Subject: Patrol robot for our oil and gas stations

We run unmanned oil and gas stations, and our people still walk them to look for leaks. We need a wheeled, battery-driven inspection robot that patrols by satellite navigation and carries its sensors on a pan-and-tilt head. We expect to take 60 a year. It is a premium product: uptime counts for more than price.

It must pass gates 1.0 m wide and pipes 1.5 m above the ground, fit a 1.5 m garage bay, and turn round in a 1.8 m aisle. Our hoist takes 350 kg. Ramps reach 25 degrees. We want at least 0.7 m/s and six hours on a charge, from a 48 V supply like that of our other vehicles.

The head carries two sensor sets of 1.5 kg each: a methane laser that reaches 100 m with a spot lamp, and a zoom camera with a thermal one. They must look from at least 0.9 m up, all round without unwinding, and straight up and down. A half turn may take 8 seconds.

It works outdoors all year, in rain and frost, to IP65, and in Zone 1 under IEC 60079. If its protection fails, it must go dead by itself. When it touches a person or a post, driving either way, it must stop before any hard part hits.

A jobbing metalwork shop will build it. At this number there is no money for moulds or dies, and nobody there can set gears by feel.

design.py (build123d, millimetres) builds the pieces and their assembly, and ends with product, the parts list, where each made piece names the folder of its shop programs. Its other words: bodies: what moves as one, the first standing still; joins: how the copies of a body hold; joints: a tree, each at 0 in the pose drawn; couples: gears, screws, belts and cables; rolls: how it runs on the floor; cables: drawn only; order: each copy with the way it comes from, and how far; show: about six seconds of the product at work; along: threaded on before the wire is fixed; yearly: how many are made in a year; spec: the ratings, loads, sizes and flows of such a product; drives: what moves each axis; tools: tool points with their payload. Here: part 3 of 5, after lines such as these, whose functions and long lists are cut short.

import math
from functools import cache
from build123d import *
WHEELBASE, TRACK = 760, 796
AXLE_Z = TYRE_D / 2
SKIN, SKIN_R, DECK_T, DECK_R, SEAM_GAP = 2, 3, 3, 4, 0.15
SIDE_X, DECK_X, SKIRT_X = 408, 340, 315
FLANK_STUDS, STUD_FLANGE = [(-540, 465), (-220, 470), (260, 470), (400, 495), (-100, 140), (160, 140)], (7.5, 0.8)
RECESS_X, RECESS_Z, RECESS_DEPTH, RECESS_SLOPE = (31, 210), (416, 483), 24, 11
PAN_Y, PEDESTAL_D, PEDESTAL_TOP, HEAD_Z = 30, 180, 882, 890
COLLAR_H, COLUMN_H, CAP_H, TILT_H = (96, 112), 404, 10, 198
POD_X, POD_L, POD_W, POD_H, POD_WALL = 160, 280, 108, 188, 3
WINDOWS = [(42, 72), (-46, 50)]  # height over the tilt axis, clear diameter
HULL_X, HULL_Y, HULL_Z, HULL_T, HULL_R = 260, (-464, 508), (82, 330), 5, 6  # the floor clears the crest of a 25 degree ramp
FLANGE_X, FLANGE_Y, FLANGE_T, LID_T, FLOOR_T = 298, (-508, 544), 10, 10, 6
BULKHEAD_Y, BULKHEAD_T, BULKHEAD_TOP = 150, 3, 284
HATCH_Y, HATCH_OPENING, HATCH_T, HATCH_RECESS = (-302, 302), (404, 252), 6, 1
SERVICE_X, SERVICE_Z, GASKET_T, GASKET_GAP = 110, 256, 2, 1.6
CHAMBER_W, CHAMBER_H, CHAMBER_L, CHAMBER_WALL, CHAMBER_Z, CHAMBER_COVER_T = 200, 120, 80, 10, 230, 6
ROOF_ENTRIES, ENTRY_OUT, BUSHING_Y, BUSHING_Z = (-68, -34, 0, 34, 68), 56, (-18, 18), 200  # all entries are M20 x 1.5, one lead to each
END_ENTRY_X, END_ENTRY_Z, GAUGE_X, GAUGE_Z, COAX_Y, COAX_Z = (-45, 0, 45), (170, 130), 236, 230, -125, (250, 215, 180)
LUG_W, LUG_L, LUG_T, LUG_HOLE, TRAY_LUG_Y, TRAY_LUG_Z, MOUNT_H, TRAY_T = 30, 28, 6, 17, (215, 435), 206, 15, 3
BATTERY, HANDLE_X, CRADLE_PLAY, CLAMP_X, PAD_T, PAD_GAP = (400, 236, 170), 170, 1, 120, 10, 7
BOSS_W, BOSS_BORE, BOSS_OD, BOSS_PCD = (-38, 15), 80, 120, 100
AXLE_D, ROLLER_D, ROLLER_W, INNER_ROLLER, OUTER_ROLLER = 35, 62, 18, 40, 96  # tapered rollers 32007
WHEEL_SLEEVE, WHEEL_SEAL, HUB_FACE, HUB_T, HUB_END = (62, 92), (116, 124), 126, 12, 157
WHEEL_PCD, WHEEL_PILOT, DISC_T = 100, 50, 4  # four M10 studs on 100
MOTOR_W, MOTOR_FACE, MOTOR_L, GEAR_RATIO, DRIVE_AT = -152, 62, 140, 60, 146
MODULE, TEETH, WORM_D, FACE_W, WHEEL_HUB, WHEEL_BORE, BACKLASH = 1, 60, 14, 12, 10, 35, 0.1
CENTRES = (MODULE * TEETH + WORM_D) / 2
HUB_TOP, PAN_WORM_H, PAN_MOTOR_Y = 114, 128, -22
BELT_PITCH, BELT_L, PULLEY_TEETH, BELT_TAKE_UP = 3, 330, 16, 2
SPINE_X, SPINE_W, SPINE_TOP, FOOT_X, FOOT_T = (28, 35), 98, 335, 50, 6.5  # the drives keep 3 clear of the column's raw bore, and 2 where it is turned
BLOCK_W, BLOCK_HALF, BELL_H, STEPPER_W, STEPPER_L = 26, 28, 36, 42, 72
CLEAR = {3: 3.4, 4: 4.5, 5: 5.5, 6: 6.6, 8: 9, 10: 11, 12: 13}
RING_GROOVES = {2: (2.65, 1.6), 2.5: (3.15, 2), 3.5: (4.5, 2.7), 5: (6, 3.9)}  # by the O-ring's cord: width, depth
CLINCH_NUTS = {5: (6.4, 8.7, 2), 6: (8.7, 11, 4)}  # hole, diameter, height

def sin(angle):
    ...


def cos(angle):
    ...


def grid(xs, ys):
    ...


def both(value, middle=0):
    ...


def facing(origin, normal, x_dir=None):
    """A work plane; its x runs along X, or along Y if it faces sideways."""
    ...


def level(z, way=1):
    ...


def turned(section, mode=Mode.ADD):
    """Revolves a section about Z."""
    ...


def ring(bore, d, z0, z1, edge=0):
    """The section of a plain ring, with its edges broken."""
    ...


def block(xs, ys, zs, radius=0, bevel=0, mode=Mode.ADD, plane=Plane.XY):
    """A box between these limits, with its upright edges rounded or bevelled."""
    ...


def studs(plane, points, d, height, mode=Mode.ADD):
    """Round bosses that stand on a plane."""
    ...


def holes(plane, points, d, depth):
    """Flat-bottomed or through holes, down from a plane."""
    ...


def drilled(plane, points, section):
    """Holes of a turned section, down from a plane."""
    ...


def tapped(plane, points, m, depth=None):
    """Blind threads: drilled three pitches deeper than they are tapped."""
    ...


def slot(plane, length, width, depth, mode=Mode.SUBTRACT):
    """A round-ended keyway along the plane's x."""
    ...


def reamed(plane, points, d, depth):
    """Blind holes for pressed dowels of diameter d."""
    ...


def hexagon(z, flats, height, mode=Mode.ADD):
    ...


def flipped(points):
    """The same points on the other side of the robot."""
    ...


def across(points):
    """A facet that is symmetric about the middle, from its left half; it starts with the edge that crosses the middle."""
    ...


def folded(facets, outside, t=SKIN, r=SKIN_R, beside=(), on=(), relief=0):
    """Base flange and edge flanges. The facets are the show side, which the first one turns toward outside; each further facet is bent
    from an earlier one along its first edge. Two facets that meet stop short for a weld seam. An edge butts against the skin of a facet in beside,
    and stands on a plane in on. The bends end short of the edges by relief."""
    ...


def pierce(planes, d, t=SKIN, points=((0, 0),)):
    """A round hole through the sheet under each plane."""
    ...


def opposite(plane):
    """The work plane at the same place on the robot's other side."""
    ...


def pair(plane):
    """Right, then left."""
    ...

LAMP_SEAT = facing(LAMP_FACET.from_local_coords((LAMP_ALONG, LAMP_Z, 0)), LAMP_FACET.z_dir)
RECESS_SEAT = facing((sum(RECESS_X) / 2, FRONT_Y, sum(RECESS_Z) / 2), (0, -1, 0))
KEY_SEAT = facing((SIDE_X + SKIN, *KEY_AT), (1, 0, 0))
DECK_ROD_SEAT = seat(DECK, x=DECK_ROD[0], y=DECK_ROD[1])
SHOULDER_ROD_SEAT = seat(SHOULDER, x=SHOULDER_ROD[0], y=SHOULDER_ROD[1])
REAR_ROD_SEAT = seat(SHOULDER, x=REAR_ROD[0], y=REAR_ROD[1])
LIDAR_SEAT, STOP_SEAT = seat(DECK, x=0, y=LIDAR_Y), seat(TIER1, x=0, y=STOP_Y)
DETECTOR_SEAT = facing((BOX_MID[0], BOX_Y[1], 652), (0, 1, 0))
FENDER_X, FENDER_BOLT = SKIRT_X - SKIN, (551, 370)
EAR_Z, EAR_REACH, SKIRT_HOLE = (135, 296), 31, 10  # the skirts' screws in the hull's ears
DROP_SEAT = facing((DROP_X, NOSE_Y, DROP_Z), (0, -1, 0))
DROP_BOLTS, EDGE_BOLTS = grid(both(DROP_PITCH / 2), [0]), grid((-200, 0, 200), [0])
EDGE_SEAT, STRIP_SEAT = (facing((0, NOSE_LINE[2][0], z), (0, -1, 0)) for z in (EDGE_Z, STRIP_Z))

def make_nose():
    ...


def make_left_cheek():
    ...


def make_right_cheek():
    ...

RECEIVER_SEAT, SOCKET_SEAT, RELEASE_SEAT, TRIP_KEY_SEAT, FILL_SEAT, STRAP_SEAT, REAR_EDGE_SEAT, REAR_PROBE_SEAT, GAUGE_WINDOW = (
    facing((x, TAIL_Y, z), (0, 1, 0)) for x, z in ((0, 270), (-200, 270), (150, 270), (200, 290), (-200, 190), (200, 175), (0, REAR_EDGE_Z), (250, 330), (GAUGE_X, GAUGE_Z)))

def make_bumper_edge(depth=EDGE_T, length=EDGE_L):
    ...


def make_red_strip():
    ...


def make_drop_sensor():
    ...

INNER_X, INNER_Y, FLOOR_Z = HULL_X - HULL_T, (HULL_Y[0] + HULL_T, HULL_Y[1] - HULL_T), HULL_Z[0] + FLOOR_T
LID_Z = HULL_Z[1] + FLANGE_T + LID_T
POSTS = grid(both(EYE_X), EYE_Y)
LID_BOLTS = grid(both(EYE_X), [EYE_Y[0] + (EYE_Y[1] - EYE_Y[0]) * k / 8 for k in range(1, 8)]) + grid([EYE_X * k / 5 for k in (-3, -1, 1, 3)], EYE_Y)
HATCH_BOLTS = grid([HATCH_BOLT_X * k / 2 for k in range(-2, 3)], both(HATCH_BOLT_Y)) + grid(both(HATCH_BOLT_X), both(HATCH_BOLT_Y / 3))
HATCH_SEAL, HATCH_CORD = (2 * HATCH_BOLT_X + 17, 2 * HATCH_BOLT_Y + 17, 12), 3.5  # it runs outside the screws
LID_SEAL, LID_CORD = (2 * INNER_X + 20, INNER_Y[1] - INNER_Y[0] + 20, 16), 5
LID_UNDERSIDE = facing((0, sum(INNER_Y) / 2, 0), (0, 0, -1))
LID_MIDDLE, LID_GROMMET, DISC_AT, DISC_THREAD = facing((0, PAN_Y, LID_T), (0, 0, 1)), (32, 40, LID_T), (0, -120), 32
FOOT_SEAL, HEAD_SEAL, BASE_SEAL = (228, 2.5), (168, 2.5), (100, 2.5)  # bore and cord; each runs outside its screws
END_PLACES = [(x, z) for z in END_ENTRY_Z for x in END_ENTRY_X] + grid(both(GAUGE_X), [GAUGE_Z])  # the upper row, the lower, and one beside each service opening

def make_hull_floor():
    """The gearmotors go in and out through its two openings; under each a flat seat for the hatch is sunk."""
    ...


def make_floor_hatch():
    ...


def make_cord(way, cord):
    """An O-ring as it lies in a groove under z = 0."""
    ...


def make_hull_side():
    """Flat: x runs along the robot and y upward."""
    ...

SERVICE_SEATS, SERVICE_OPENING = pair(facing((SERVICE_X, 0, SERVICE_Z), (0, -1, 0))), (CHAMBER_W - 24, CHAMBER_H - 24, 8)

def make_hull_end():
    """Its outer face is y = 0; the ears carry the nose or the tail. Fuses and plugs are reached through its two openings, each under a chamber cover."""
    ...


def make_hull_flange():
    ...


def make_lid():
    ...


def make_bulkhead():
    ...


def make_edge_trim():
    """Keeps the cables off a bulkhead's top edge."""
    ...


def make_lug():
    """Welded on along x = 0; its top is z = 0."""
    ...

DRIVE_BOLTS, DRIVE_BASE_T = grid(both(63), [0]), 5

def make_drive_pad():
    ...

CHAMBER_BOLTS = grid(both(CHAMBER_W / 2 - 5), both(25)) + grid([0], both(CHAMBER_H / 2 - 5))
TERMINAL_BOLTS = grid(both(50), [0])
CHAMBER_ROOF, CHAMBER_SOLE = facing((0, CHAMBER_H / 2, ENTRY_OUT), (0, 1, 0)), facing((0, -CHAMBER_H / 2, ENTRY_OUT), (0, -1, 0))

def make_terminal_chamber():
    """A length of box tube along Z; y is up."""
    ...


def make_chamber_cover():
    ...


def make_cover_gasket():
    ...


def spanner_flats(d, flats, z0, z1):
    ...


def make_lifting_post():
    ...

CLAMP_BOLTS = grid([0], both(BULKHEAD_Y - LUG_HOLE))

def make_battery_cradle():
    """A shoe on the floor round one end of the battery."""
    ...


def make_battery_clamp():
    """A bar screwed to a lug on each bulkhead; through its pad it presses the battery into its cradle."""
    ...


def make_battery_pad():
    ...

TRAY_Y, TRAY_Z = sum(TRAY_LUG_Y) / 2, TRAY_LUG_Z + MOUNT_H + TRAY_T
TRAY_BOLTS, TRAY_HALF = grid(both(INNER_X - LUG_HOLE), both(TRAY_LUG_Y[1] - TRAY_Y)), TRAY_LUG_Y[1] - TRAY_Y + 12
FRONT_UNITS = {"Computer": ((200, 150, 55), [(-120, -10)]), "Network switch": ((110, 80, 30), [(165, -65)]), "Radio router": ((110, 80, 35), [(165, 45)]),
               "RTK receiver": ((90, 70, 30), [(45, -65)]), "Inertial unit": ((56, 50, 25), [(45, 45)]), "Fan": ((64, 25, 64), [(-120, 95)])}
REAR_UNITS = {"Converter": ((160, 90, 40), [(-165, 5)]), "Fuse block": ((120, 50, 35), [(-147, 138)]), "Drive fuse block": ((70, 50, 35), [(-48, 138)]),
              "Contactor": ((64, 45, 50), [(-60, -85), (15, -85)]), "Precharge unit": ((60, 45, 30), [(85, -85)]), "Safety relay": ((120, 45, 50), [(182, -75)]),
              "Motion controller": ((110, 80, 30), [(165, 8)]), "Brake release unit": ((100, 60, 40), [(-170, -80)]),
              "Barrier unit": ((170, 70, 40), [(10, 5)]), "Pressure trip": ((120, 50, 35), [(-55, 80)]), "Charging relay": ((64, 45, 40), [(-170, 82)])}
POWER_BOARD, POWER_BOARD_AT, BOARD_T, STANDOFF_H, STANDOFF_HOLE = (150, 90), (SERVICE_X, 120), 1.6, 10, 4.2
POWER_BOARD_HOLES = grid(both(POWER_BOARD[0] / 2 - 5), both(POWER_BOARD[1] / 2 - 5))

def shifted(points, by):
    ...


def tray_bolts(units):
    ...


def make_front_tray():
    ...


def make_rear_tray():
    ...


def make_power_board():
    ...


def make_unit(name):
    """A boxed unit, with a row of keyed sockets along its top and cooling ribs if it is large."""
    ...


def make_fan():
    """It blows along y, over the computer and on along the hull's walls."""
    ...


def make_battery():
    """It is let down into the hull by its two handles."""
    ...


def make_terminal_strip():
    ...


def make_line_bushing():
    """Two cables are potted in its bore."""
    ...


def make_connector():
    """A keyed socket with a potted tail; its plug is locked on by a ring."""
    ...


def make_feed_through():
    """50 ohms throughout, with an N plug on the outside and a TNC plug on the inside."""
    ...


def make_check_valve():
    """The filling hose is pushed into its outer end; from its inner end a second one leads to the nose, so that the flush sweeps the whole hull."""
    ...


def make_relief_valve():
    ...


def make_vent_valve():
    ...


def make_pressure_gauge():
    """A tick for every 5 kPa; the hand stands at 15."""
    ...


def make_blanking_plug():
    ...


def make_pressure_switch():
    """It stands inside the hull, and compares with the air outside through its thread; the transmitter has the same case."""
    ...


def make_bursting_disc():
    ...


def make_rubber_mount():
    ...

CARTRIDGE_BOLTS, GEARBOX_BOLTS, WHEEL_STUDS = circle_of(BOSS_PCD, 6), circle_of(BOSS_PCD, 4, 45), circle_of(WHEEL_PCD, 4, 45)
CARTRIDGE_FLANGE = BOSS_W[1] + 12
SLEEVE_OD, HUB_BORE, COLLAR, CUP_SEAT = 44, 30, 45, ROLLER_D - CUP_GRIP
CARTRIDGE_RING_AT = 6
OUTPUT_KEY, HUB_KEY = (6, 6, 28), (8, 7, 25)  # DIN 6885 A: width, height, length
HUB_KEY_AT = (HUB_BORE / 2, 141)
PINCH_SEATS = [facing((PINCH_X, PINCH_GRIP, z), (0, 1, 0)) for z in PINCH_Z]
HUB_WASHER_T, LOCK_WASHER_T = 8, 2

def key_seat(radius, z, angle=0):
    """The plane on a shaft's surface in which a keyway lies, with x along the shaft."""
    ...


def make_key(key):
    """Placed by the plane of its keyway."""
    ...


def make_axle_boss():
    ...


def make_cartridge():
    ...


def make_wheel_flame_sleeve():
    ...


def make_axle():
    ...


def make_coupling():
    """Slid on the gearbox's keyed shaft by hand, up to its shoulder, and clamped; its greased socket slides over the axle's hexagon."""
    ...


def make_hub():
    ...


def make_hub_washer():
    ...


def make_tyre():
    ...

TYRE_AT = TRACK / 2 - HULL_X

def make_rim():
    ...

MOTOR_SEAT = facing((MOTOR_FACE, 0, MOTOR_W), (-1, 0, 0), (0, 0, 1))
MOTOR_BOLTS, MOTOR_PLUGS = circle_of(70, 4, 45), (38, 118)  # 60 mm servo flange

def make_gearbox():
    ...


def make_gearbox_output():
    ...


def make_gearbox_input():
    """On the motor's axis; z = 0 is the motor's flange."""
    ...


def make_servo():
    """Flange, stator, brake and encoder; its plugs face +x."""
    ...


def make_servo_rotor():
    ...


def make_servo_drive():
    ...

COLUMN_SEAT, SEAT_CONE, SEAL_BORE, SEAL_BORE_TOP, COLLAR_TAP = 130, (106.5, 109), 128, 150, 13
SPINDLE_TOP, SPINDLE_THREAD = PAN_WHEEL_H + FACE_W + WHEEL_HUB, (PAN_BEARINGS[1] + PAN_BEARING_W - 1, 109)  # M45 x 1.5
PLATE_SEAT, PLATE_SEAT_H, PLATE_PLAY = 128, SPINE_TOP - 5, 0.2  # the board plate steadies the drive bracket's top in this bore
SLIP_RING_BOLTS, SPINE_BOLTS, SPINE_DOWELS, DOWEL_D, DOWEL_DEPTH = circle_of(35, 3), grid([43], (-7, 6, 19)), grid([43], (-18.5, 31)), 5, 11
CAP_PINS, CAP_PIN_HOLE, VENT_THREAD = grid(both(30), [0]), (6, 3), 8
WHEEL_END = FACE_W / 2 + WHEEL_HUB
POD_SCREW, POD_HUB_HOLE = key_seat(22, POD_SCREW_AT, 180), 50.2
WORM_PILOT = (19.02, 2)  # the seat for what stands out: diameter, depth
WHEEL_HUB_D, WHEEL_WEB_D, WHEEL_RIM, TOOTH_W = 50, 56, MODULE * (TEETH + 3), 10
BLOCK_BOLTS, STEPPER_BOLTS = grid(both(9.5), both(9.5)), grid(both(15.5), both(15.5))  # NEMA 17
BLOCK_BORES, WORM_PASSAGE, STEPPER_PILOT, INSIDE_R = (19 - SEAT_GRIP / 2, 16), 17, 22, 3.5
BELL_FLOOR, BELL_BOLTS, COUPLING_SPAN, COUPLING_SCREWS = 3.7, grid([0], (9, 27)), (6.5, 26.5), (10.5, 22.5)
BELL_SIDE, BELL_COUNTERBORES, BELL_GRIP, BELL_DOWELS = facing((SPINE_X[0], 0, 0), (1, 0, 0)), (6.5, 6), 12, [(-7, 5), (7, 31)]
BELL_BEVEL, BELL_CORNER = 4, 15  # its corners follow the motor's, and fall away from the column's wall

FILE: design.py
@cache
def make_motor_bell():
    """Joins the tilt motor to its worm block, and both to the bracket."""
    half, flat = STEPPER_W / 2, STEPPER_W / 2 - BELL_BEVEL
    side = [(SPINE_X[0], BELL_CORNER), (flat, half), (-flat, half), (-half, flat)]
    with BuildPart() as part:
        with BuildSketch():
            Polygon(*side, *[(x, -y) for x, y in side[::-1]], align=None)
        extrude(amount=BELL_H)
        holes(level(BELL_H), [(0, 0)], STEPPER_PILOT, BELL_H - BELL_FLOOR)
        holes(level(BELL_H), BLOCK_BOLTS, BELL_COUNTERBORES[0], BELL_H - BELL_FLOOR)
        holes(level(BELL_H), [(0, 0)], WORM_PASSAGE, BELL_H)
        holes(level(0, -1), [(0, 0)], *WORM_PILOT)
        holes(level(BELL_H), BLOCK_BOLTS + STEPPER_BOLTS, CLEAR[3], BELL_H)
        holes(level(0, -1), STEPPER_BOLTS, BELL_COUNTERBORES[1], BELL_H - BELL_GRIP)
        tapped(BELL_SIDE, BELL_BOLTS, 4)
        reamed(BELL_SIDE, BELL_DOWELS, DOWEL_D, DOWEL_DEPTH)
        for z in COUPLING_SCREWS:
            holes(key_seat(STEPPER_W / 2, z, 90), [(0, 0)], 6, 13)  # for the coupling's set screws
    return part.part


@cache
def make_shaft_coupling():
    """In the motor bell's coordinates."""
    with BuildPart() as part:
        turned(ring(5, 16, *COUPLING_SPAN, 0.4))
        for z in COUPLING_SCREWS:
            holes(key_seat(8, z, 90), [(0, 0)], 3, 6.5)
    return part.part


PITCH_R, BELT_SPAN = PULLEY_TEETH * BELT_PITCH / math.tau, (BELT_L - PULLEY_TEETH * BELT_PITCH) / 2
PAN_MOTOR_H = PAN_WORM_H + math.sqrt(BELT_SPAN ** 2 - (CENTRES + PAN_MOTOR_Y) ** 2)
SPINE_FACE = facing((SPINE_X[1], 0, 0), (1, 0, 0))  # its x is y, its y is z
PAN_WORM_AT, PAN_MOTOR_AT, BELL_AT = (-CENTRES, PAN_WORM_H), (PAN_MOTOR_Y, PAN_MOTOR_H), (CENTRES, TILT_H + BLOCK_HALF)
# Each read head lies along its wheel's axis, with its reading face square over the rim of the ring and 1 from it
ENCODER_RING_D, READ_HEAD, READ_HEAD_BOLTS = 58, (12, 10), grid(both(3.5), [0])
READ_HEAD_R = ENCODER_RING_D / 2 + 1 + READ_HEAD[1] / 2
TILT_READ_HEAD, ENCODER_ARM_H = (0, TILT_H + READ_HEAD_R), PAN_WORM_H + SPINE_X[0]
ARM_H, ARM_T, ARM_BOLTS, PLATE_BOLTS = SPINDLE_TOP + 2, 7, grid(both(5), [0]), grid([sum(SPINE_X) / 2], both(18))
ARM_AT, FOOT_Y, WHEEL_WINDOW = (0, ARM_H + ARM_T / 2), (-24, 36), ((-16, 23), (HUB_TOP + FOOT_T, SPINDLE_TOP + 1))
ARM_SCREWS = shifted(ARM_BOLTS, ARM_AT) + shifted(ARM_BOLTS, (READ_HEAD_R, ENCODER_ARM_H + ARM_T / 2))
SPINE_EAR = [(-SPINE_W / 2, SEAL_BORE_TOP), (-51, PAN_WORM_H + BLOCK_W / 2), (-51, HUB_TOP), (-SPINE_W / 2, HUB_TOP)]  # round the pan worm's screws
SHAFT_OPENING, ARM_W, ARM_BORE, ARM_EARTH = 46, 18, 12.1, (16, 0)
BRACKET_HOLES = shifted(BLOCK_BOLTS, PAN_WORM_AT) + ARM_SCREWS + shifted(READ_HEAD_BOLTS, TILT_READ_HEAD)
MOTOR_SLOTS = [(PAN_MOTOR_AT, STEPPER_PILOT + 0.2)] + [(p, CLEAR[3]) for p in shifted(STEPPER_BOLTS, PAN_MOTOR_AT)]  # the belt is tensioned in these
DOWEL_SLOT_W, DOWEL_SLOT_L = DOWEL_D + 0.02, 6  # it points at the reamed hole, and takes up the error in the dowels' distance


def dowel_seats(plane, dowels):
    """The work planes of a dowel pair's hole and slot; their x runs from the one to the other."""
    hole, far = (plane.from_local_coords(p) for p in dowels)
    return [facing(origin, plane.z_dir, far - hole) for origin in (hole, far)]


BELL_DOWEL_SEATS, FOOT_DOWEL_SEATS = dowel_seats(SPINE_FACE, shifted(BELL_DOWELS, BELL_AT)), dowel_seats(level(HUB_TOP + FOOT_T), SPINE_DOWELS)


@cache
def make_drive_bracket():
    t = SPINE_X[1] - SPINE_X[0]
    with BuildPart() as part:
        block(both(SPINE_W / 2), (HUB_TOP, SPINE_TOP), (-t, 0), plane=SPINE_FACE)
        with BuildSketch(SPINE_FACE):
            Polygon(*SPINE_EAR, align=None)
        extrude(amount=-t)
        block(FOOT_Y, (HUB_TOP, HUB_TOP + FOOT_T), (0, FOOT_X - SPINE_X[1]), plane=SPINE_FACE)
        block(*WHEEL_WINDOW, (-t, 0), INSIDE_R, mode=Mode.SUBTRACT, plane=SPINE_FACE)
        holes(SPINE_FACE, [(0, TILT_H)], SHAFT_OPENING, t)
        holes(SPINE_FACE, [PAN_WORM_AT], WORM_PASSAGE, t)
        studs(SPINE_FACE.offset(-t), [PAN_WORM_AT], *WORM_PILOT, Mode.SUBTRACT)
        for place, width in MOTOR_SLOTS:
            slot(facing((SPINE_X[1], *place), (1, 0, 0), (0, 0, 1)), width + 2 * BELT_TAKE_UP, width, t)
        holes(SPINE_FACE, shifted(BLOCK_BOLTS, PAN_WORM_AT), BELL_COUNTERBORES[1], t - BELL_FLOOR)
        holes(SPINE_FACE, BRACKET_HOLES, CLEAR[3], t)
        holes(SPINE_FACE, shifted(BELL_BOLTS, BELL_AT), CLEAR[4], t)
        holes(level(HUB_TOP + FOOT_T), SPINE_BOLTS, CLEAR[5], FOOT_T)
        for (hole_seat, slot_seat), depth in ((BELL_DOWEL_SEATS, t), (FOOT_DOWEL_SEATS, FOOT_T)):
            holes(hole_seat, [(0, 0)], DOWEL_D, depth)
            slot(slot_seat, DOWEL_SLOT_L, DOWEL_SLOT_W, depth)
        tapped(level(SPINE_TOP), PLATE_BOLTS, 3)
    return part.part


CRADLE_D, CRADLE_CUP, CRADLE_GRIP = 55, (WHEEL_HUB_D + 0.6, WHEEL_END - 6, WHEEL_END + 0.5), 0.05  # the cup's bore, mouth and floor
WHEEL_CRADLE = [(CRADLE_CUP[0], CRADLE_CUP[1], 0.8), (CRADLE_D, CRADLE_CUP[1], 0.3), (CRADLE_D, SPINE_X[0]), (SHAFT_OPENING + CRADLE_GRIP, SPINE_X[0]),
                (SHAFT_OPENING + CRADLE_GRIP, SPINE_X[1], 0.5), (40, SPINE_X[1], 0.5), (40, CRADLE_CUP[2]), (CRADLE_CUP[0], CRADLE_CUP[2])]


@cache
def make_wheel_cradle():
    """Holds the tilt wheel in mesh, within 0.3 of its axis, until the shaft's lead-in lifts it clear. About the tilt axis."""
    with BuildPart() as part:
        turned(WHEEL_CRADLE)
    return part.part


ARM_END, ARM_TIP = facing((SPINE_X[0], 0, ARM_T / 2), (1, 0, 0)), facing((-10, 0, ARM_T / 2), (-1, 0, 0))


@cache
def make_cable_arm():
    """Turns the slip ring with the head, by the cable tube."""
    with BuildPart() as part:
        block((ARM_TIP.origin.X, SPINE_X[0]), both(ARM_W / 2), (0, ARM_T))
        holes(level(ARM_T), [(0, 0)], ARM_BORE, ARM_T)
        tapped(ARM_END, ARM_BOLTS, 3)
        holes(ARM_TIP, [(0, 0)], 3, 5)  # M3
        holes(level(ARM_T), [ARM_EARTH], 4, ARM_T)  # M4 for the head's bonding lead
    return part.part


ENCODER_ARM_TIP = -9


@cache
def make_encoder_arm():
    """The pan axis's read head hangs from it."""
    with BuildPart() as part:
        block((ENCODER_ARM_TIP, SPINE_X[0]), both(ARM_W / 2), (0, ARM_T))
        holes(level(ARM_T), READ_HEAD_BOLTS, CLEAR[3], ARM_T)
        tapped(ARM_END, ARM_BOLTS, 3)
    return part.part


CABLE_TUBE = (10, 12, 0, ARM_H + ARM_T)


@cache
def make_cable_tube():
    with BuildPart() as part:
        turned(ring(*CABLE_TUBE))
    return part.part


HEAD_BOARD, HEAD_BOARD_BEVEL, HEAD_BOARD_HOLES, PLATE_T = 88, 9, grid(both(34), both(34)), 3
PLATE_D, PLATE_EAR_Y, PLATE_EAR_W, PLATE_TAKE_UP = PLATE_SEAT - PLATE_PLAY, 30, 10, 1  # the leads rise between the ears

@cache
def make_board_plate(stock=0):
    """Its four ears bear in the column, so that the tilt worm's thrust does not bend the bracket out of mesh. It is screwed down in slots, while the bracket stands free of load."""
    with BuildPart() as part:
        block(both(HEAD_BOARD / 2), both(HEAD_BOARD / 2), (0, PLATE_T), bevel=HEAD_BOARD_BEVEL)
        with BuildSketch():
            with Locations(*grid([0], both(PLATE_EAR_Y))):
                Rectangle(PLATE_D, PLATE_EAR_W)
            Circle(PLATE_D / 2 + stock, mode=Mode.INTERSECT)
        extrude(amount=PLATE_T)
        holes(level(PLATE_T), HEAD_BOARD_HOLES, STANDOFF_HOLE, PLATE_T)
        for place in PLATE_BOLTS:
            slot(facing((*place, PLATE_T), (0, 0, 1)), CLEAR[3] + 2 * PLATE_TAKE_UP, CLEAR[3], PLATE_T)
    return part.part


@cache
def make_head_board():
    with BuildPart() as part:
        block(both(HEAD_BOARD / 2), both(HEAD_BOARD / 2), (0, BOARD_T), bevel=HEAD_BOARD_BEVEL)
        holes(level(BOARD_T), HEAD_BOARD_HOLES, 3.2, BOARD_T)
    return part.part


STEPPER_PLUG = STEPPER_L - 7


@cache
def make_stepper():
    """NEMA 17 with its encoder and driver on the back; the plug faces +x."""
    with BuildPart() as part:
        block(both(STEPPER_W / 2), both(STEPPER_W / 2), (14 - STEPPER_L, 0), bevel=4)
        block(both(19), both(19), (-STEPPER_L, 14 - STEPPER_L), bevel=6)
        block((19, 24), both(7), both(5, -STEPPER_PLUG))
        studs(level(0), [(0, 0)], 21.95, 2)
        holes(level(2), [(0, 0)], 5.1, 52)
        holes(level(0), STEPPER_BOLTS, 3, 4.5)
    return part.part


@cache
def make_stepper_rotor():
    with BuildPart() as part:
        turned([(0, -49.5), (5, -49.5), (5, 18, 0.4), (0, 18)])
        block((-3, -2), both(3), (3, 18), mode=Mode.SUBTRACT)
    return part.part


PULLEY_X, PULLEY_HUB, PULLEY_D, BELT_W = SPINE_X[0] + 2.6, 5, 2 * PITCH_R - 0.76, 6


@cache
def make_pulley(flanged):
    rim, end = PULLEY_D + 4 * flanged, PULLEY_HUB + BELT_W + 0.6
    with BuildPart() as part:
        turned(ring(5, PULLEY_D, 0, end + 0.7))
        if flanged:
            for z in (PULLEY_HUB - 0.7, end):
                turned(ring(5, rim, z, z + 0.7))
        holes(key_seat(PULLEY_D / 2, PULLEY_HUB / 2, 180), [(0, 0)], 3, PULLEY_D / 2 - 1.5)
    return part.part


@cache
def make_belt():
    """In the bracket's face plane."""
    with BuildPart() as part:
        with BuildSketch() as loop:
            with Locations((Vector(PAN_WORM_AT) + Vector(PAN_MOTOR_AT)) / 2):
                for d, mode in ((PULLEY_D + 2.6, Mode.ADD), (PULLEY_D, Mode.SUBTRACT)):
                    SlotCenterToCenter(BELT_SPAN, d, math.degrees(math.acos((CENTRES + PAN_MOTOR_Y) / BELT_SPAN)), mode=mode)
        extrude(loop.sketch, BELT_W)
    return part.part


@cache
def make_read_head():
    """Its foot is z = 0; it reads at the far end of its -y face."""
    with BuildPart() as part:
        block(*(both(size / 2) for size in READ_HEAD), (FACE_W / 2 + 0.5 - SPINE_X[0], 0))
        holes(level(0), READ_HEAD_BOLTS, 3, 7)
    return part.part


SLIP_RING_L = 66


@cache
def make_slip_ring():
    """The loom's keyed plug sits on its lower end."""
    with BuildPart() as part:
        turned([(0, -SLIP_RING_L), (20, -SLIP_RING_L, 2), (20, -42), (22, -42, 0.5), (22, -3), (44, -3), (44, 0), (10.1, 0), (10.1, -38), (0, -38)])
        holes(level(0), SLIP_RING_BOLTS, CLEAR[4], 3)
    return part.part


@cache
def make_slip_ring_rotor():
    with BuildPart() as part:
        turned([(0, -37.5), (10, -37.5), (10, 4), (9.8, 4), (9.8, 20, 0.5), (0, 20)])
    return part.part


# ---- Pods, about their own middle; the covers have z outward and y up

FRONT_T, BACK_T, SPIGOT_L, SPIGOT_PLAY = 6, 8, 10, 0.1
MOUTH_CUT, MOUTH_L, MOUTH_LEAD = 1, SPIGOT_L + 0.5, 1  # both mouths of the jacket are milled after welding
MOUTH = tuple(size - 2 * (POD_WALL - MOUTH_CUT) for size in (POD_H, POD_W))
SPIGOT = tuple(size - 2 * SPIGOT_PLAY for size in MOUTH)
JACKET_ENDS = [facing((0, FRONT_T - POD_L / 2, 0), (0, -1, 0)), facing((0, POD_L / 2 - BACK_T, 0), (0, 1, 0))]
POD_CORD = 3.5  # a thick cord, which follows the jacket's flat sides as the nitrogen bulges them
POD_GROOVE = (3, RING_GROOVES[POD_CORD][0], RING_GROOVES[POD_CORD][1] - SPIGOT_PLAY)  # from the shoulder, width and depth
PRY_D, PRY_W, PRY_DEPTH = 25, 3.15, 4.5  # a notch at top and bottom of the back, to lever it off
PRY_NOTCHES = grid([0], both((POD_H + PRY_D) / 2 - PRY_DEPTH))
POD_EDGES, WINDOW_EDGE, SPIGOT_LEAD, BACK_POCKET = (2.5, 6), 1.5, 0.8, (SPIGOT[0] - 12, SPIGOT[1] - 12)  # the front's chamfer and the back's radius
GLASS_T, GLASS_LAP, RETAINER_T, BACK_WALL, POD_VENT = 12, 4, 2, 5, (0, 70)
SLIDE_T, SLIDE_TOP, SLIDE_X, SLIDE_FRONT = 3, -6, 42, FRONT_T + SPIGOT_L + RETAINER_T - POD_L / 2
SLIDE_BOLTS, TIE_RODS, TIE_ROD_D, TIE_THREAD_L = grid(both(34), [-24]), grid(both(35), [10]), 8, 10
UPPER_BOLTS, LOWER_BOLTS, HEATER_BOLTS, SLIDE_HOLE_Y = grid(both(12), [-30]), grid(both(12), [-80]), grid(both(18), [55]), 88
SENSOR_FRONT, UPPER_BACK, LOWER_BACK = SLIDE_FRONT + 3, -4, -52


def stadium(length, width, z0, z1, mode=Mode.ADD):
    with BuildSketch(level(z0)) as plan:
        SlotOverall(length, width, rotation=90)
    extrude(plan.sketch, z1 - z0, mode=mode)


@cache
def make_pod_jacket():
    """Rolled from one strip; the seam lies on the side of the hub, toward the column."""
    with BuildPart() as part:
        with BuildSketch(Plane.XZ.offset(POD_L / 2 - FRONT_T)):
            SlotOverall(POD_H, POD_W, rotation=90)
            SlotOverall(POD_H - 2 * POD_WALL, POD_W - 2 * POD_WALL, rotation=90, mode=Mode.SUBTRACT)
        extrude(amount=FRONT_T + BACK_T - POD_L)
        for plane in JACKET_ENDS:
            with BuildSketch(plane):
                SlotOverall(*MOUTH, rotation=90)
            extrude(amount=-MOUTH_L, mode=Mode.SUBTRACT)
            chamfer(part.faces().sort_by(Axis(plane.origin, plane.z_dir))[-1].inner_wires()[0].edges(), MOUTH_LEAD)
        holes(facing((-POD_W / 2, 0, 0), (-1, 0, 0)), [(0, 0)], POD_HUB_HOLE, POD_WALL)
    return part.part


def pod_spigot(shoulder):
    start, width, depth = POD_GROOVE
    stadium(*SPIGOT, -shoulder - start, -shoulder)
    stadium(SPIGOT[0] - 2 * depth, SPIGOT[1] - 2 * depth, -shoulder - start - width, -shoulder - start)
    stadium(*SPIGOT, -shoulder - SPIGOT_L, -shoulder - start - width)


@cache
def make_pod_front():
    with BuildPart() as part:
        stadium(POD_H, POD_W, -FRONT_T, 0)
        chamfer(part.faces().sort_by(Axis.Z)[-1].edges(), POD_EDGES[0])
        pod_spigot(FRONT_T)
        chamfer(part.faces().sort_by(Axis.Z)[0].edges(), SPIGOT_LEAD)
        inside = -FRONT_T - SPIGOT_L
        for y, d in WINDOWS:
            drilled(level(0), [(0, y)], [(0, 0), (d + 2 * WINDOW_EDGE, 0), (d, -WINDOW_EDGE), (d, inside + GLASS_T), (d + 2 * GLASS_LAP, inside + GLASS_T), (d + 2 * GLASS_LAP, inside), (0, inside)])
        tapped(level(inside, -1), [(x, -y) for x, y in SLIDE_BOLTS], 4)
        tapped(level(inside, -1), [(x, -y) for x, y in TIE_RODS], 5, TIE_THREAD_L)
    return part.part


@cache
def make_pod_back():
    with BuildPart() as part:
        stadium(POD_H, POD_W, -BACK_T, 0)
        fillet(part.faces().sort_by(Axis.Z)[-1].edges(), POD_EDGES[1])
        pod_spigot(BACK_T)
        chamfer(part.faces().sort_by(Axis.Z)[0].edges(), SPIGOT_LEAD)
        stadium(*BACK_POCKET, -BACK_T - SPIGOT_L, -BACK_WALL, Mode.SUBTRACT)
        holes(level(0), TIE_RODS, CLEAR[5], BACK_WALL)
        holes(level(0), [POD_VENT], VENT_THREAD, BACK_WALL)  # M8 for a vent screw
        studs(level(-BACK_T), PRY_NOTCHES, PRY_D, PRY_W, Mode.SUBTRACT)
    return part.part


@cache
def make_pod_seal():
    depth = POD_GROOVE[2]
    with BuildPart() as part:
        with BuildSketch(mode=Mode.PRIVATE) as way:
            SlotOverall(SPIGOT[0] - 2 * depth + POD_CORD, SPIGOT[1] - 2 * depth + POD_CORD, rotation=90)
        with BuildSketch(Plane.XZ):
            with Locations((SPIGOT[1] / 2 - depth + POD_CORD / 2, 0)):
                Circle(POD_CORD / 2)
        sweep(path=way.sketch.wire())
    return part.part


@cache
def make_window_retainer():
    with BuildPart() as part:
        stadium(SPIGOT[0] - 4, SPIGOT[1] - 4, 0, RETAINER_T)
        for y, d in WINDOWS:
            holes(level(RETAINER_T), [(0, y)], d + 1, RETAINER_T)
        holes(level(RETAINER_T), SLIDE_BOLTS, CLEAR[4], RETAINER_T)
        holes(level(RETAINER_T), TIE_RODS, CLEAR[5], RETAINER_T)
    return part.part


ROD_GAP, SLIDE_GROMMET = 0.3, (6, 12, SLIDE_T)  # the tie rods end so far short of the back, so that its screws seat both covers on the jacket
TIE_ROD_L, TIE_ROD_HOLE = POD_L / 2 - BACK_WALL - ROD_GAP - SLIDE_FRONT, TIE_ROD_D + 0.2
TIE_ROD_FLATS = (7, TIE_ROD_L - 22, TIE_ROD_L - 12)
TIE_ROD = [(0, -TIE_THREAD_L), (5, -TIE_THREAD_L, 0.6), (5, -2), (3.8, -2), (3.8, 0), (TIE_ROD_D, 0), (TIE_ROD_D, TIE_ROD_L, 0.4), (0, TIE_ROD_L)]
SLIDE_TABS, SLIDE_END = facing((0, SLIDE_FRONT, 0), (0, -1, 0)), facing((0, SLIDE_FRONT + TIE_ROD_L - SLIDE_T - 2, 0), (0, -1, 0))


@cache
def make_tie_rod():
    """Two tie a pod's front to its back, against 1 kN when the disc bursts"""
    with BuildPart() as part:
        turned(TIE_ROD)
        tapped(level(TIE_ROD_L), [(0, 0)], 5)
        spanner_flats(TIE_ROD_D, *TIE_ROD_FLATS)
    return part.part


@cache
def make_sensor_slide():
    """Carries the sensors; it is screwed to the pod's front, and its end rests on the tie rods."""
    end = SLIDE_END.origin.Y
    tab = [(x, SLIDE_FRONT, z) for x, z in ((26, SLIDE_TOP), (SLIDE_X, SLIDE_TOP), (SLIDE_X, -32), (26, -32))]
    with BuildPart() as part:
        folded([across([(SLIDE_X, SLIDE_FRONT, SLIDE_TOP), (SLIDE_X, end, SLIDE_TOP)]), tab, flipped(tab), across([(SLIDE_X, end, SLIDE_TOP), (SLIDE_X, end, 26)])], (0, 0, 1), SLIDE_T, DECK_R)
        pierce([SLIDE_TABS], CLEAR[4], SLIDE_T, SLIDE_BOLTS)
        pierce([SLIDE_END], TIE_ROD_HOLE, SLIDE_T, TIE_RODS)
        pierce([level(SLIDE_TOP)], CLEAR[4], SLIDE_T, UPPER_BOLTS + LOWER_BOLTS + HEATER_BOLTS)
        pierce([level(SLIDE_TOP)], SLIDE_GROMMET[1], SLIDE_T, [(0, SLIDE_HOLE_Y)])
    return part.part


@cache
def make_grommet(bore, hole, t):
    with BuildPart() as part:
        turned([(bore, -t - 3, 0.5), (hole - 1, -t - 3), (hole + 1.2, -t - 0.5), (hole + 1.2, -t), (hole, -t), (hole, 0), (hole + 4, 0), (hole + 4, 2, 1), (bore, 2, 0.5)])
    return part.part


@cache
def make_window(d):
    with BuildPart() as part:
        turned(ring(0, d + 2 * GLASS_LAP - 0.3, -GLASS_T, 0, 0.5))
    return part.part


def sensor(window, lens, lens_l, body, back):
    """A lens behind a window, a round or square body, and a foot on the slide."""
    z = WINDOWS[window][0]
    front, under = facing((0, SENSOR_FRONT, z), (0, -1, 0)), SLIDE_TOP - SLIDE_T
    studs(front, [(0, 0)], lens, -lens_l)
    block(both(body[0] / 2), both(body[1] / 2), (-lens_l, SENSOR_FRONT - back), body[2], plane=front)
    holes(front, [(0, 0)], lens - 10, 3)
    bolts = (UPPER_BOLTS, LOWER_BOLTS)[window]
    block(both(18), both(10, bolts[0][1]), ((SLIDE_TOP, z), (z, under))[window])
    holes(facing((0, 0, (SLIDE_TOP, under)[window]), (0, 0, 1)), bolts, 4, (-9, 9)[window])


@cache
def make_methane_laser():
    with BuildPart() as part:
        sensor(0, 68, 40, (62, 62, 22), UPPER_BACK)
    return part.part


@cache
def make_zoom_camera():
    with BuildPart() as part:
        sensor(0, 56, 28, (50, 60, 3), UPPER_BACK)
    return part.part


@cache
def make_spot_lamp():
    with BuildPart() as part:
        sensor(1, 52, 24, (48, 48, 18), LOWER_BACK)
    return part.part


@cache
def make_thermal_camera():
    with BuildPart() as part:
        sensor(1, 42, 24, (44, 44, 3), LOWER_BACK)
    return part.part


@cache
def make_pod_heater():
    with BuildPart() as part:
        block(both(26), both(15, HEATER_BOLTS[0][1]), (SLIDE_TOP, SLIDE_TOP + 16), 2)
        holes(level(SLIDE_TOP), HEATER_BOLTS, 4, -9)
    return part.part


# ======================================================================== Standard parts

CAP_HEADS = {3: (5.5, 2.5), 4: (7, 3), 5: (8.5, 4), 6: (10, 5), 8: (13, 6)}
BUTTON_HEADS = {3: (5.7, 1.65, 2), 4: (7.6, 2.2, 2.5), 5: (9.5, 2.75, 3), 6: (10.5, 3.3, 4), 8: (14, 4.4, 5)}
NUTS = {4: (7, 3.2, 5), 6: (10, 5.2, 7), 10: (16, 8.4, 11.4)}  # flats, height of the hexagon, height over the nylon ring
HEX_HEADS = {12: (18, 7.5)}


def shank(m, length):
    return [(0, -length), (m, -length, min(0.12 * m, 0.6))]


@cache
def make_cap_screw(m, length):
    head, key = CAP_HEADS[m]
    with BuildPart() as part:
        turned(shank(m, length) + [(m, 0), (head, 0), (head, m, 0.1 * m), (0, m)])
        hexagon(m, key, -0.55 * m, Mode.SUBTRACT)
    return part.part


@cache
def make_button_screw(m, length):
    head, height, key = BUTTON_HEADS[m]
    with BuildPart() as part:
        turned(shank(m, length) + [(m, 0), (head, 0), (head, 0.15 * height), (0.8 * head, 0.65 * height), (1.25 * key, height), (0, height)])
        hexagon(height, key, -0.6 * height, Mode.SUBTRACT)
    return part.part


@cache
def make_countersunk_screw(m, length):
    with BuildPart() as part:
        turned(shank(m, length) + [(m, -0.62 * m), (2.24 * m, 0), (0, 0)])
        hexagon(0, 0.6 * m, -0.4 * m, Mode.SUBTRACT)
    return part.part


@cache
def make_hex_bolt(m, length):
    with BuildPart() as part:
        turned(shank(m, length) + [(m, 0), (0, 0)])
        hexagon(0, *HEX_HEADS[m])
    return part.part


@cache
def make_set_screw(m, length):
    with BuildPart() as part:
        turned(shank(m, length) + [(m, 0), (0, 0)])
        hexagon(0, m / 2, -0.45 * m, Mode.SUBTRACT)
    return part.part


@cache
def make_nut(m):
    flats, height, top = NUTS[m]
    with BuildPart() as part:
        hexagon(0, flats, height)
        turned([(0, height), (0.94 * flats, height), (0.8 * flats, top), (0, top)])
        holes(level(0), [(0, 0)], m, -top)
    return part.part


@cache
def make_flange_nut():
    with BuildPart() as part:
        turned([(6, 0), (14.2, 0), (14.2, 1.1), (9.4, 2), (9.4, 9.1, 0.8), (6, 9.1)])
        hexagon(0, NUTS[6][0], 6)
        holes(level(0), [(0, 0)], 6, -6)
    return part.part


@cache
def make_weld_nut():
    with BuildPart() as part:
        block(both(7), both(7), (0, 6.5), bevel=1)
        holes(level(0), [(0, 0)], 8, -6.5)
    return part.part


@cache
def make_weld_stud(m, length):
    d, t = STUD_FLANGE
    with BuildPart() as part:
        turned([(0, 0), (d, 0), (d, t), (m, t), (m, length), (0, length)])
    return part.part


@cache
def make_ring(bore, d, z0, z1, edge=0):
    """Washers, seals, bearing rings, pins and studs."""
    with BuildPart() as part:
        turned(ring(bore, d, z0, z1, edge))
    return part.part


def make_inner_ring(bore, d, width):
    return make_ring(bore, round(bore + 0.32 * (d - bore), 1), 0, width, 0.3)


def make_outer_ring(bore, d, width):
    return make_ring(round(bore + 0.32 * (d - bore), 1) + 0.1, d, 0, width, 0.3)


@cache
def make_locknut(m, d, width):
    """Self-locking, with four slots for a peg spanner."""
    with BuildPart() as part:
        turned([(m, 0), (d, 0), (d, width, 3), (m, width)])
        with PolarLocations(d / 2, 4):
            Box(4, 5, 2 * width, mode=Mode.SUBTRACT)
    return part.part


@cache
def make_clinch_nut(m):
    hole, d, height = CLINCH_NUTS[m]
    with BuildPart() as part:
        turned([(m, -0.9), (hole, -0.9), (hole, 0), (d, 0), (d, height), (m, height)])
    return part.part


@cache
def make_o_ring(bore, cord):
    with BuildPart() as part:
        Torus((bore + cord) / 2, cord / 2)
    return part.part


# ======================================================================== Where things stand

def at(plane, points):
    return [plane * Pos(*p) for p in points]


def each(planes, points):
    return [place for plane in planes for place in at(plane, points)]


def out(planes, z):
    return [plane.offset(z) for plane in planes]


def under(plane, z=0):
    """The same plane seen from behind, z below it; x is kept."""
    return Plane(plane.offset(-z).origin, plane.x_dir, -plane.z_dir)


def on(plane, inner):
    """A plane given in another one's coordinates."""
    return Plane(plane.location * inner.location)


CORNER_NAMES = ("front right", "front left", "rear right", "rear left")
CORNER_SIGNS = [(x, y) for y in (-1, 1) for x in (-1, 1)]
CORNERS = [facing((x * HULL_X, y * WHEELBASE / 2, AXLE_Z), (x, 0, 0), (0, -y, 0)) for x, y in CORNER_SIGNS]
MOTORS = [on(corner, MOTOR_SEAT) for corner in CORNERS]
PADS = [on(corner, facing((DRIVE_AT, 0, -HULL_T), (0, 0, -1))) for corner in CORNERS]
HULL_SIDES = [facing((x, 0, 0), (1, 0, 0)) for x in (-HULL_X, INNER_X)]
HULL_ENDS = [Plane((0, y, 0), (way, 0, 0), (0, 0, 1)) for y, way in zip(HULL_Y, (1, -1))]
BULKHEADS = [facing((0, y, 0), (0, -1, 0)) for y in (-BULKHEAD_Y, BULKHEAD_Y + BULKHEAD_T)]
BATTERY_TOP = FLOOR_Z + BATTERY[2]
CLAMPS, HATCH_SEATS = [facing((x, 0, BATTERY_TOP + PAD_GAP), (0, 0, 1)) for x in both(CLAMP_X)], [facing((0, y, HULL_Z[0] + HATCH_RECESS), (0, 0, 1)) for y in HATCH_Y]
CLAMP_LUGS = [Plane((x, end * BULKHEAD_Y, BATTERY_TOP + PAD_GAP), (0, -end, 0), (0, 0, 1)) for end in (-1, 1) for x in both(CLAMP_X)]
EARTH_LUG = Plane((-110, BULKHEAD_Y + BULKHEAD_T, 250), (0, 1, 0), (0, 0, 1))
TRAY_LUGS = [Plane((x * INNER_X, end * y, TRAY_LUG_Z), (-x, 0, 0), (0, 0, 1)) for end in (-1, 1) for x in (-1, 1) for y in TRAY_LUG_Y]
CHAMBERS = [facing((x * HULL_X, 0, CHAMBER_Z), (x, 0, 0), (0, x, 0)) for x in (-1, 1)]
COVER_SEATS = out(CHAMBERS, CHAMBER_L) + [on(end, plane) for end in HULL_ENDS for plane in SERVICE_SEATS]
COVER_FACES = out(COVER_SEATS, GASKET_GAP + CHAMBER_COVER_T)
SOLES = [on(chamber, CHAMBER_SOLE) for chamber in CHAMBERS]
ROOF_SEATS = [facing((x * (HULL_X + ENTRY_OUT), y, CHAMBER_Z + CHAMBER_H / 2), (0, 0, 1)) for x in (-1, 1) for y in ROOF_ENTRIES]
NOSE_ENTRIES, TAIL_ENTRIES = ([facing((x, y, z), (0, way, 0)) for x, z in END_PLACES] for y, way in zip(HULL_Y, (-1, 1)))
NOSE_PLUGS, TRANSMITTER_SEAT, SWITCH_SEATS = NOSE_ENTRIES[:3], under(NOSE_ENTRIES[4], HULL_T), [under(NOSE_ENTRIES[k], HULL_T) for k in (3, 5)]
BLANK_SEAT, RELIEF_SEAT = NOSE_ENTRIES[6:]
TAIL_PLUGS, CHECK_SEAT, VENT_SEAT, GAUGE_SEAT = TAIL_ENTRIES[:3] + TAIL_ENTRIES[4:6], TAIL_ENTRIES[3], *TAIL_ENTRIES[6:]
COAX_SEATS = [facing((x * HULL_X, COAX_Y, z), (x, 0, 0)) for x in (-1, 1) for z in COAX_Z]
TRAYS = [facing((0, y, TRAY_Z), (0, 0, 1)) for y in both(TRAY_Y)]
UNIT_PLACES = {name: at(plane, places) for plane, units in zip(TRAYS, (FRONT_UNITS, REAR_UNITS)) for name, (_, places) in units.items()}
POWER_BOARD_SEAT = Plane(TRAYS[1].offset(STANDOFF_H - TRAY_T) * Pos(*POWER_BOARD_AT))
FOOT_SEAT = facing((0, PAN_Y, LID_Z), (0, 0, 1))
SKIRT_SEATS = [facing((x * SKIRT_X, y + end * EAR_REACH, z), (x, 0, 0)) for y, end in zip(HULL_Y, (-1, 1)) for x in (-1, 1) for z in EAR_Z]
FENDER_SEATS = pair(facing((SKIRT_X, *FENDER_BOLT), (1, 0, 0)))
STUD_SEATS = [facing((x * SIDE_X, y, z), (-x, 0, 0)) for x in (-1, 1) for y, z in FLANK_STUDS]
LAMP_SEATS, PAN_SEATS = pair(LAMP_SEAT), pair(RECESS_SEAT.offset(-SKIN))
ROD_SEATS = pair(DECK_ROD_SEAT) + pair(SHOULDER_ROD_SEAT) + [opposite(REAR_ROD_SEAT)]
ROD_BACKS = [plane.offset(-t) for plane, t in zip(ROD_SEATS, (DECK_T, DECK_T, SKIN, SKIN, SKIN))]
KEY_PLACE = facing(opposite(KEY_SEAT).origin, (-1, 0, 0), (0, -cos(15), -sin(15)))
BUTTON_BACKS = out([STOP_SEAT, KEY_PLACE, KEY_SEAT, DETECTOR_SEAT, SOCKET_SEAT, RELEASE_SEAT, FILL_SEAT, TRIP_KEY_SEAT], -SKIN)
PROBE_SEATS = out(PAN_SEATS, -RECESS_DEPTH) + pair(REAR_PROBE_SEAT)
FACE_RING_AT = FOOT_SEAL[1] / 2 - RING_GROOVES[FOOT_SEAL[1]][1]

HEAD = facing((0, PAN_Y, HEAD_Z), (0, 0, 1))
SPINE = on(HEAD, SPINE_FACE)
TILT_SIDES = [on(HEAD, facing((0, 0, TILT_H), (x, 0, 0), (0, -1, 0))) for x in (-1, 1)]
WHEELS = [HEAD.offset(PAN_WORM_H), on(HEAD, facing((0, 0, TILT_H), (1, 0, 0), (0, 0, 1)))]
WORMS = [on(HEAD, facing((0, *PAN_WORM_AT), (1, 0, 0))), on(HEAD, facing((0, CENTRES, TILT_H), (0, 0, 1), (0, -1, 0)))]
BELL = on(HEAD, facing((0, *BELL_AT), (0, 0, 1)))
STEPPERS = [on(HEAD, facing((SPINE_X[0], *PAN_MOTOR_AT), (1, 0, 0), (0, 0, 1))), on(BELL, facing((0, 0, BELL_H), (0, 0, -1), (-1, 0, 0)))]
PULLEY_SEATS = [WORMS[0].offset(PULLEY_X), STEPPERS[0].offset(PULLEY_X - SPINE_X[0])]
ENCODER_ARM = on(HEAD, facing((0, READ_HEAD_R, ENCODER_ARM_H), (0, 0, 1)))
READ_HEADS = [ENCODER_ARM, on(HEAD, facing((SPINE_X[0], *TILT_READ_HEAD), (1, 0, 0)))]
HEAD_BOARD_SEAT = HEAD.offset(SPINE_TOP + STANDOFF_H)
PODS = [on(HEAD, facing((x, 0, TILT_H), (0, 0, 1))) for x in both(POD_X)]
POD_FRONTS = [on(pod, facing((0, -POD_L / 2, 0), (0, -1, 0))) for pod in PODS]
POD_BACKS = [on(pod, facing((0, POD_L / 2, 0), (0, 1, 0), (-1, 0, 0))) for pod in PODS]

if __name__ == "__main__":
    assembly = Compound(children=[
        # Hull
        level(HULL_Z[0]) * make_hull_floor(),  # Hull floor-1
        *[p * make_hull_side() for p in HULL_SIDES],  # Hull side
        *[p * make_hull_end() for p in HULL_ENDS],  # Hull end
        *[under(p, SKIN + HULL_T) * make_weld_nut() for p in SKIRT_SEATS],  # Ear nut
        level(HULL_Z[1]) * make_hull_flange(),  # Hull flange-1
        *[p * make_bulkhead() for p in BULKHEADS],  # Bulkhead
        *[p * make_edge_trim() for p in BULKHEADS],  # Edge trim
        *[p * make_lug() for p in TRAY_LUGS + CLAMP_LUGS + [EARTH_LUG]],  # Lug
        EARTH_LUG * Pos(LUG_HOLE, 0) * make_cap_screw(6, 10),  # Bonding screw-1
        *[p * make_drive_pad() for p in PADS],  # Drive pad
        *[p * make_axle_boss() for p in CORNERS],  # Axle boss
        *[p * make_terminal_chamber() for p in CHAMBERS],  # Terminal chamber
        *[p * make_cover_gasket() for p in COVER_SEATS],  # Cover gasket
        *[p * make_chamber_cover() for p in out(COVER_SEATS, GASKET_GAP)],  # Chamber cover
        *[p * make_cap_screw(5, 16) for p in each(COVER_FACES[:2], CHAMBER_BOLTS)],  # Chamber screw
        *[p * make_button_screw(5, 14) for p in each(COVER_FACES[2:], CHAMBER_BOLTS)],  # Service screw
        *[p * make_floor_hatch() for p in out(HATCH_SEATS, -HATCH_T)],  # Floor hatch
        *[p * make_cord(HATCH_SEAL, HATCH_CORD) for p in HATCH_SEATS],  # Hatch O-ring
        *[p * make_button_screw(5, 12) for p in each([under(seat, HATCH_T) for seat in HATCH_SEATS], HATCH_BOLTS)],  # Hatch screw
        *[under(p, CHAMBER_WALL) * make_terminal_strip() for p in SOLES],  # Terminal strip
        *[p * make_cap_screw(4, 16) for p in each(SOLES, TERMINAL_BOLTS)],  # Terminal screw
        *[p * make_connector() for p in ROOF_SEATS + NOSE_PLUGS + TAIL_PLUGS],  # Connector
        *[facing((x * INNER_X, y, BUSHING_Z), (-x, 0, 0)) * make_line_bushing() for x, y in grid((-1, 1), BUSHING_Y)],  # Line bushing
        *[p * make_feed_through() for p in COAX_SEATS],  # Coaxial feed-through
        CHECK_SEAT * make_check_valve(),  # Check valve-1
        RELIEF_SEAT * make_relief_valve(),  # Relief valve-1
        *[p * make_pressure_switch() for p in SWITCH_SEATS],  # Pressure switch
        TRANSMITTER_SEAT * make_pressure_switch(),  # Pressure transmitter-1
        BLANK_SEAT * make_blanking_plug(),  # Blanking plug-1
        VENT_SEAT * make_vent_valve(),  # Vent valve-1
        GAUGE_SEAT * make_pressure_gauge(),  # Pressure gauge-1
        level(LID_Z - LID_T) * make_lid(),  # Lid-1
        on(level(LID_Z - LID_T), LID_UNDERSIDE) * make_cord(LID_SEAL, LID_CORD),  # Lid O-ring-1
        Pos(*DISC_AT, LID_Z) * make_bursting_disc(),  # Bursting disc-1
        FOOT_SEAT * make_grommet(*LID_GROMMET),  # Lid grommet-1
        *[p * make_cap_screw(8, 20) for p in at(level(LID_Z), LID_BOLTS)],  # Lid screw
        *[p * make_lifting_post() for p in at(level(LID_Z), POSTS)],  # Lifting post
        # Wheel drives
        *[p * make_cartridge() for p in CORNERS],  # Cartridge

        *[p * make_o_ring(75, 2.5) for p in out(CORNERS, CARTRIDGE_RING_AT)],  # Cartridge O-ring
        *[p * make_cap_screw(8, 25) for p in each(out(CORNERS, CARTRIDGE_FLANGE), CARTRIDGE_BOLTS)],  # Cartridge screw
        *[p * make_wheel_flame_sleeve() for p in CORNERS],  # Wheel flame sleeve
        *[p.offset(z) * make_outer_ring(AXLE_D, ROLLER_D, ROLLER_W) for p in CORNERS for z in (INNER_ROLLER, OUTER_ROLLER)],  # Roller bearing cup
        *[p.offset(z) * make_inner_ring(AXLE_D, ROLLER_D, ROLLER_W) for p in CORNERS for z in (INNER_ROLLER, OUTER_ROLLER)],  # Roller bearing cone
        *[p * make_ring(COLLAR, ROLLER_D, *WHEEL_SEAL, 0.5) for p in CORNERS],  # Axle seal
        *[p * make_axle() for p in CORNERS],  # Axle
        *[under(p, -INNER_ROLLER) * make_locknut(AXLE_D, 50, 11.3) for p in CORNERS],  # Axle locknut
        *[p * make_coupling() for p in CORNERS],  # Coupling
        *[on(p, plane) * make_cap_screw(6, 20) for p in CORNERS for plane in PINCH_SEATS],  # Coupling screw
        *[on(p, key_seat(*HUB_KEY_AT)) * make_key(HUB_KEY) for p in CORNERS],  # Hub key
        *[p * make_hub() for p in CORNERS],  # Hub
        *[p * make_ring(0, 10, -30, 0, 0.6) for p in each(out(CORNERS, HUB_FACE + 30), WHEEL_STUDS)],  # Wheel stud
        *[p * make_hub_washer() for p in out(CORNERS, HUB_END)],  # Hub washer
        *[p * make_ring(13, 19.5, 0, LOCK_WASHER_T) for p in out(CORNERS, HUB_END + HUB_WASHER_T)],  # Lock washer
        *[p * make_hex_bolt(12, 30) for p in out(CORNERS, HUB_END + HUB_WASHER_T + LOCK_WASHER_T)],  # Hub bolt
        *[p * make_rim() for p in out(CORNERS, TYRE_AT)],  # Rim
        *[p * make_tyre() for p in out(CORNERS, TYRE_AT)],  # Tyre
        *[p * make_nut(10) for p in each(out(CORNERS, HUB_FACE + HUB_T + DISC_T), WHEEL_STUDS)],  # Wheel nut
        *[p * make_gearbox() for p in CORNERS],  # Gearbox
        *[p * make_gearbox_output() for p in CORNERS],  # Gearbox output
        *[p * make_gearbox_input() for p in MOTORS],  # Gearbox input
        *[p * make_cap_screw(6, 20) for p in each([under(c, 10 - BOSS_W[0]) for c in CORNERS], GEARBOX_BOLTS)],  # Gearbox screw
        *[p * make_servo() for p in MOTORS],  # Servo motor
        *[p * make_servo_rotor() for p in MOTORS],  # Servo rotor
        *[p * make_cap_screw(5, 16) for p in each([under(m, 7) for m in MOTORS], MOTOR_BOLTS)],  # Servo screw
        *[p * make_servo_drive() for p in out(PADS, LUG_T)],  # Servo drive
        *[p * make_cap_screw(5, 10) for p in each(out(PADS, LUG_T + DRIVE_BASE_T), DRIVE_BOLTS)],  # Drive screw
        # Supply and controls
        level(FLOOR_Z) * make_battery(),  # Battery-1
        *[level(FLOOR_Z) * Rot(0, 0, turn) * make_battery_cradle() for turn in (180, 0)],  # Battery cradle
        *[p * make_battery_clamp() for p in CLAMPS],  # Battery clamp
        *[p * make_battery_pad() for p in CLAMPS],  # Battery pad
        *[p * make_cap_screw(6, 12) for p in each(out(CLAMPS, LUG_T), CLAMP_BOLTS)],  # Clamp screw
        *[p * make_rubber_mount() for p in each(TRAY_LUGS, [(LUG_HOLE, 0)])],  # Rubber mount
        TRAYS[0].offset(-TRAY_T) * make_front_tray(),  # Front tray-1
        TRAYS[1].offset(-TRAY_T) * make_rear_tray(),  # Rear tray-1
        *[p * make_cap_screw(6, 10) for p in each(TRAYS, TRAY_BOLTS)],  # Tray screw
        *[p * make_unit("Computer") for p in UNIT_PLACES["Computer"]],  # Computer
        *[p * make_unit("Network switch") for p in UNIT_PLACES["Network switch"]],  # Network switch
        *[p * make_unit("Radio router") for p in UNIT_PLACES["Radio router"]],  # Radio router
        *[p * make_unit("RTK receiver") for p in UNIT_PLACES["RTK receiver"]],  # RTK receiver
        *[p * make_unit("Inertial unit") for p in UNIT_PLACES["Inertial unit"]],  # Inertial unit
        *[p * make_fan() for p in UNIT_PLACES["Fan"]],  # Fan
        *[p * make_unit("Converter") for p in UNIT_PLACES["Converter"]],  # Converter
        *[p * make_unit("Fuse block") for p in UNIT_PLACES["Fuse block"]],  # Fuse block
        *[p * make_unit("Drive fuse block") for p in UNIT_PLACES["Drive fuse block"]],  # Drive fuse block
        *[p * make_unit("Contactor") for p in UNIT_PLACES["Contactor"]],  # Contactor
        *[p * make_unit("Precharge unit") for p in UNIT_PLACES["Precharge unit"]],  # Precharge unit
        *[p * make_unit("Safety relay") for p in UNIT_PLACES["Safety relay"]],  # Safety relay
        *[p * make_unit("Motion controller") for p in UNIT_PLACES["Motion controller"]],  # Motion controller
        *[p * make_unit("Brake release unit") for p in UNIT_PLACES["Brake release unit"]],  # Brake release unit
        *[p * make_unit("Barrier unit") for p in UNIT_PLACES["Barrier unit"]],  # Barrier unit
        *[p * make_unit("Pressure trip") for p in UNIT_PLACES["Pressure trip"]],  # Pressure trip
        *[p * make_unit("Charging relay") for p in UNIT_PLACES["Charging relay"]],  # Charging relay
        *[under(t, TRAY_T) * Pos(x, -y) * make_cap_screw(4, 10) for t, units in zip(TRAYS, (FRONT_UNITS, REAR_UNITS)) for x, y in tray_bolts(units)],  # Unit screw
        *[p * make_ring(3, STANDOFF_HOLE, 0, STANDOFF_H) for p in at(POWER_BOARD_SEAT.offset(-STANDOFF_H), POWER_BOARD_HOLES) + at(HEAD.offset(SPINE_TOP), HEAD_BOARD_HOLES)],  # Standoff
        POWER_BOARD_SEAT * make_power_board(),  # Power board-1
        *[p * make_cap_screw(3, 10) for p in at(POWER_BOARD_SEAT.offset(BOARD_T), POWER_BOARD_HOLES) + at(HEAD_BOARD_SEAT.offset(BOARD_T), HEAD_BOARD_HOLES)],  # Board screw
        # Nose and tail
        make_nose(),  # Nose-1
        make_right_cheek(),  # Right cheek-1
        make_left_cheek(),  # Left cheek-1
        EDGE_SEAT * make_bumper_edge(),  # Bumper edge-1
        STRIP_SEAT * make_red_strip(),  # Red strip-1
        *[p * make_button_screw(5, 10) for p in each([under(seat, SKIN) for seat in (EDGE_SEAT, STRIP_SEAT, REAR_EDGE_SEAT)], EDGE_BOLTS)],  # Edge screw
        *[p * make_drop_sensor() for p in pair(DROP_SEAT.offset(-SKIN))],  # Drop sensor
        *[p * make_button_screw(5, 10) for p in each(pair(DROP_SEAT), DROP_BOLTS)],  # Drop sensor screw
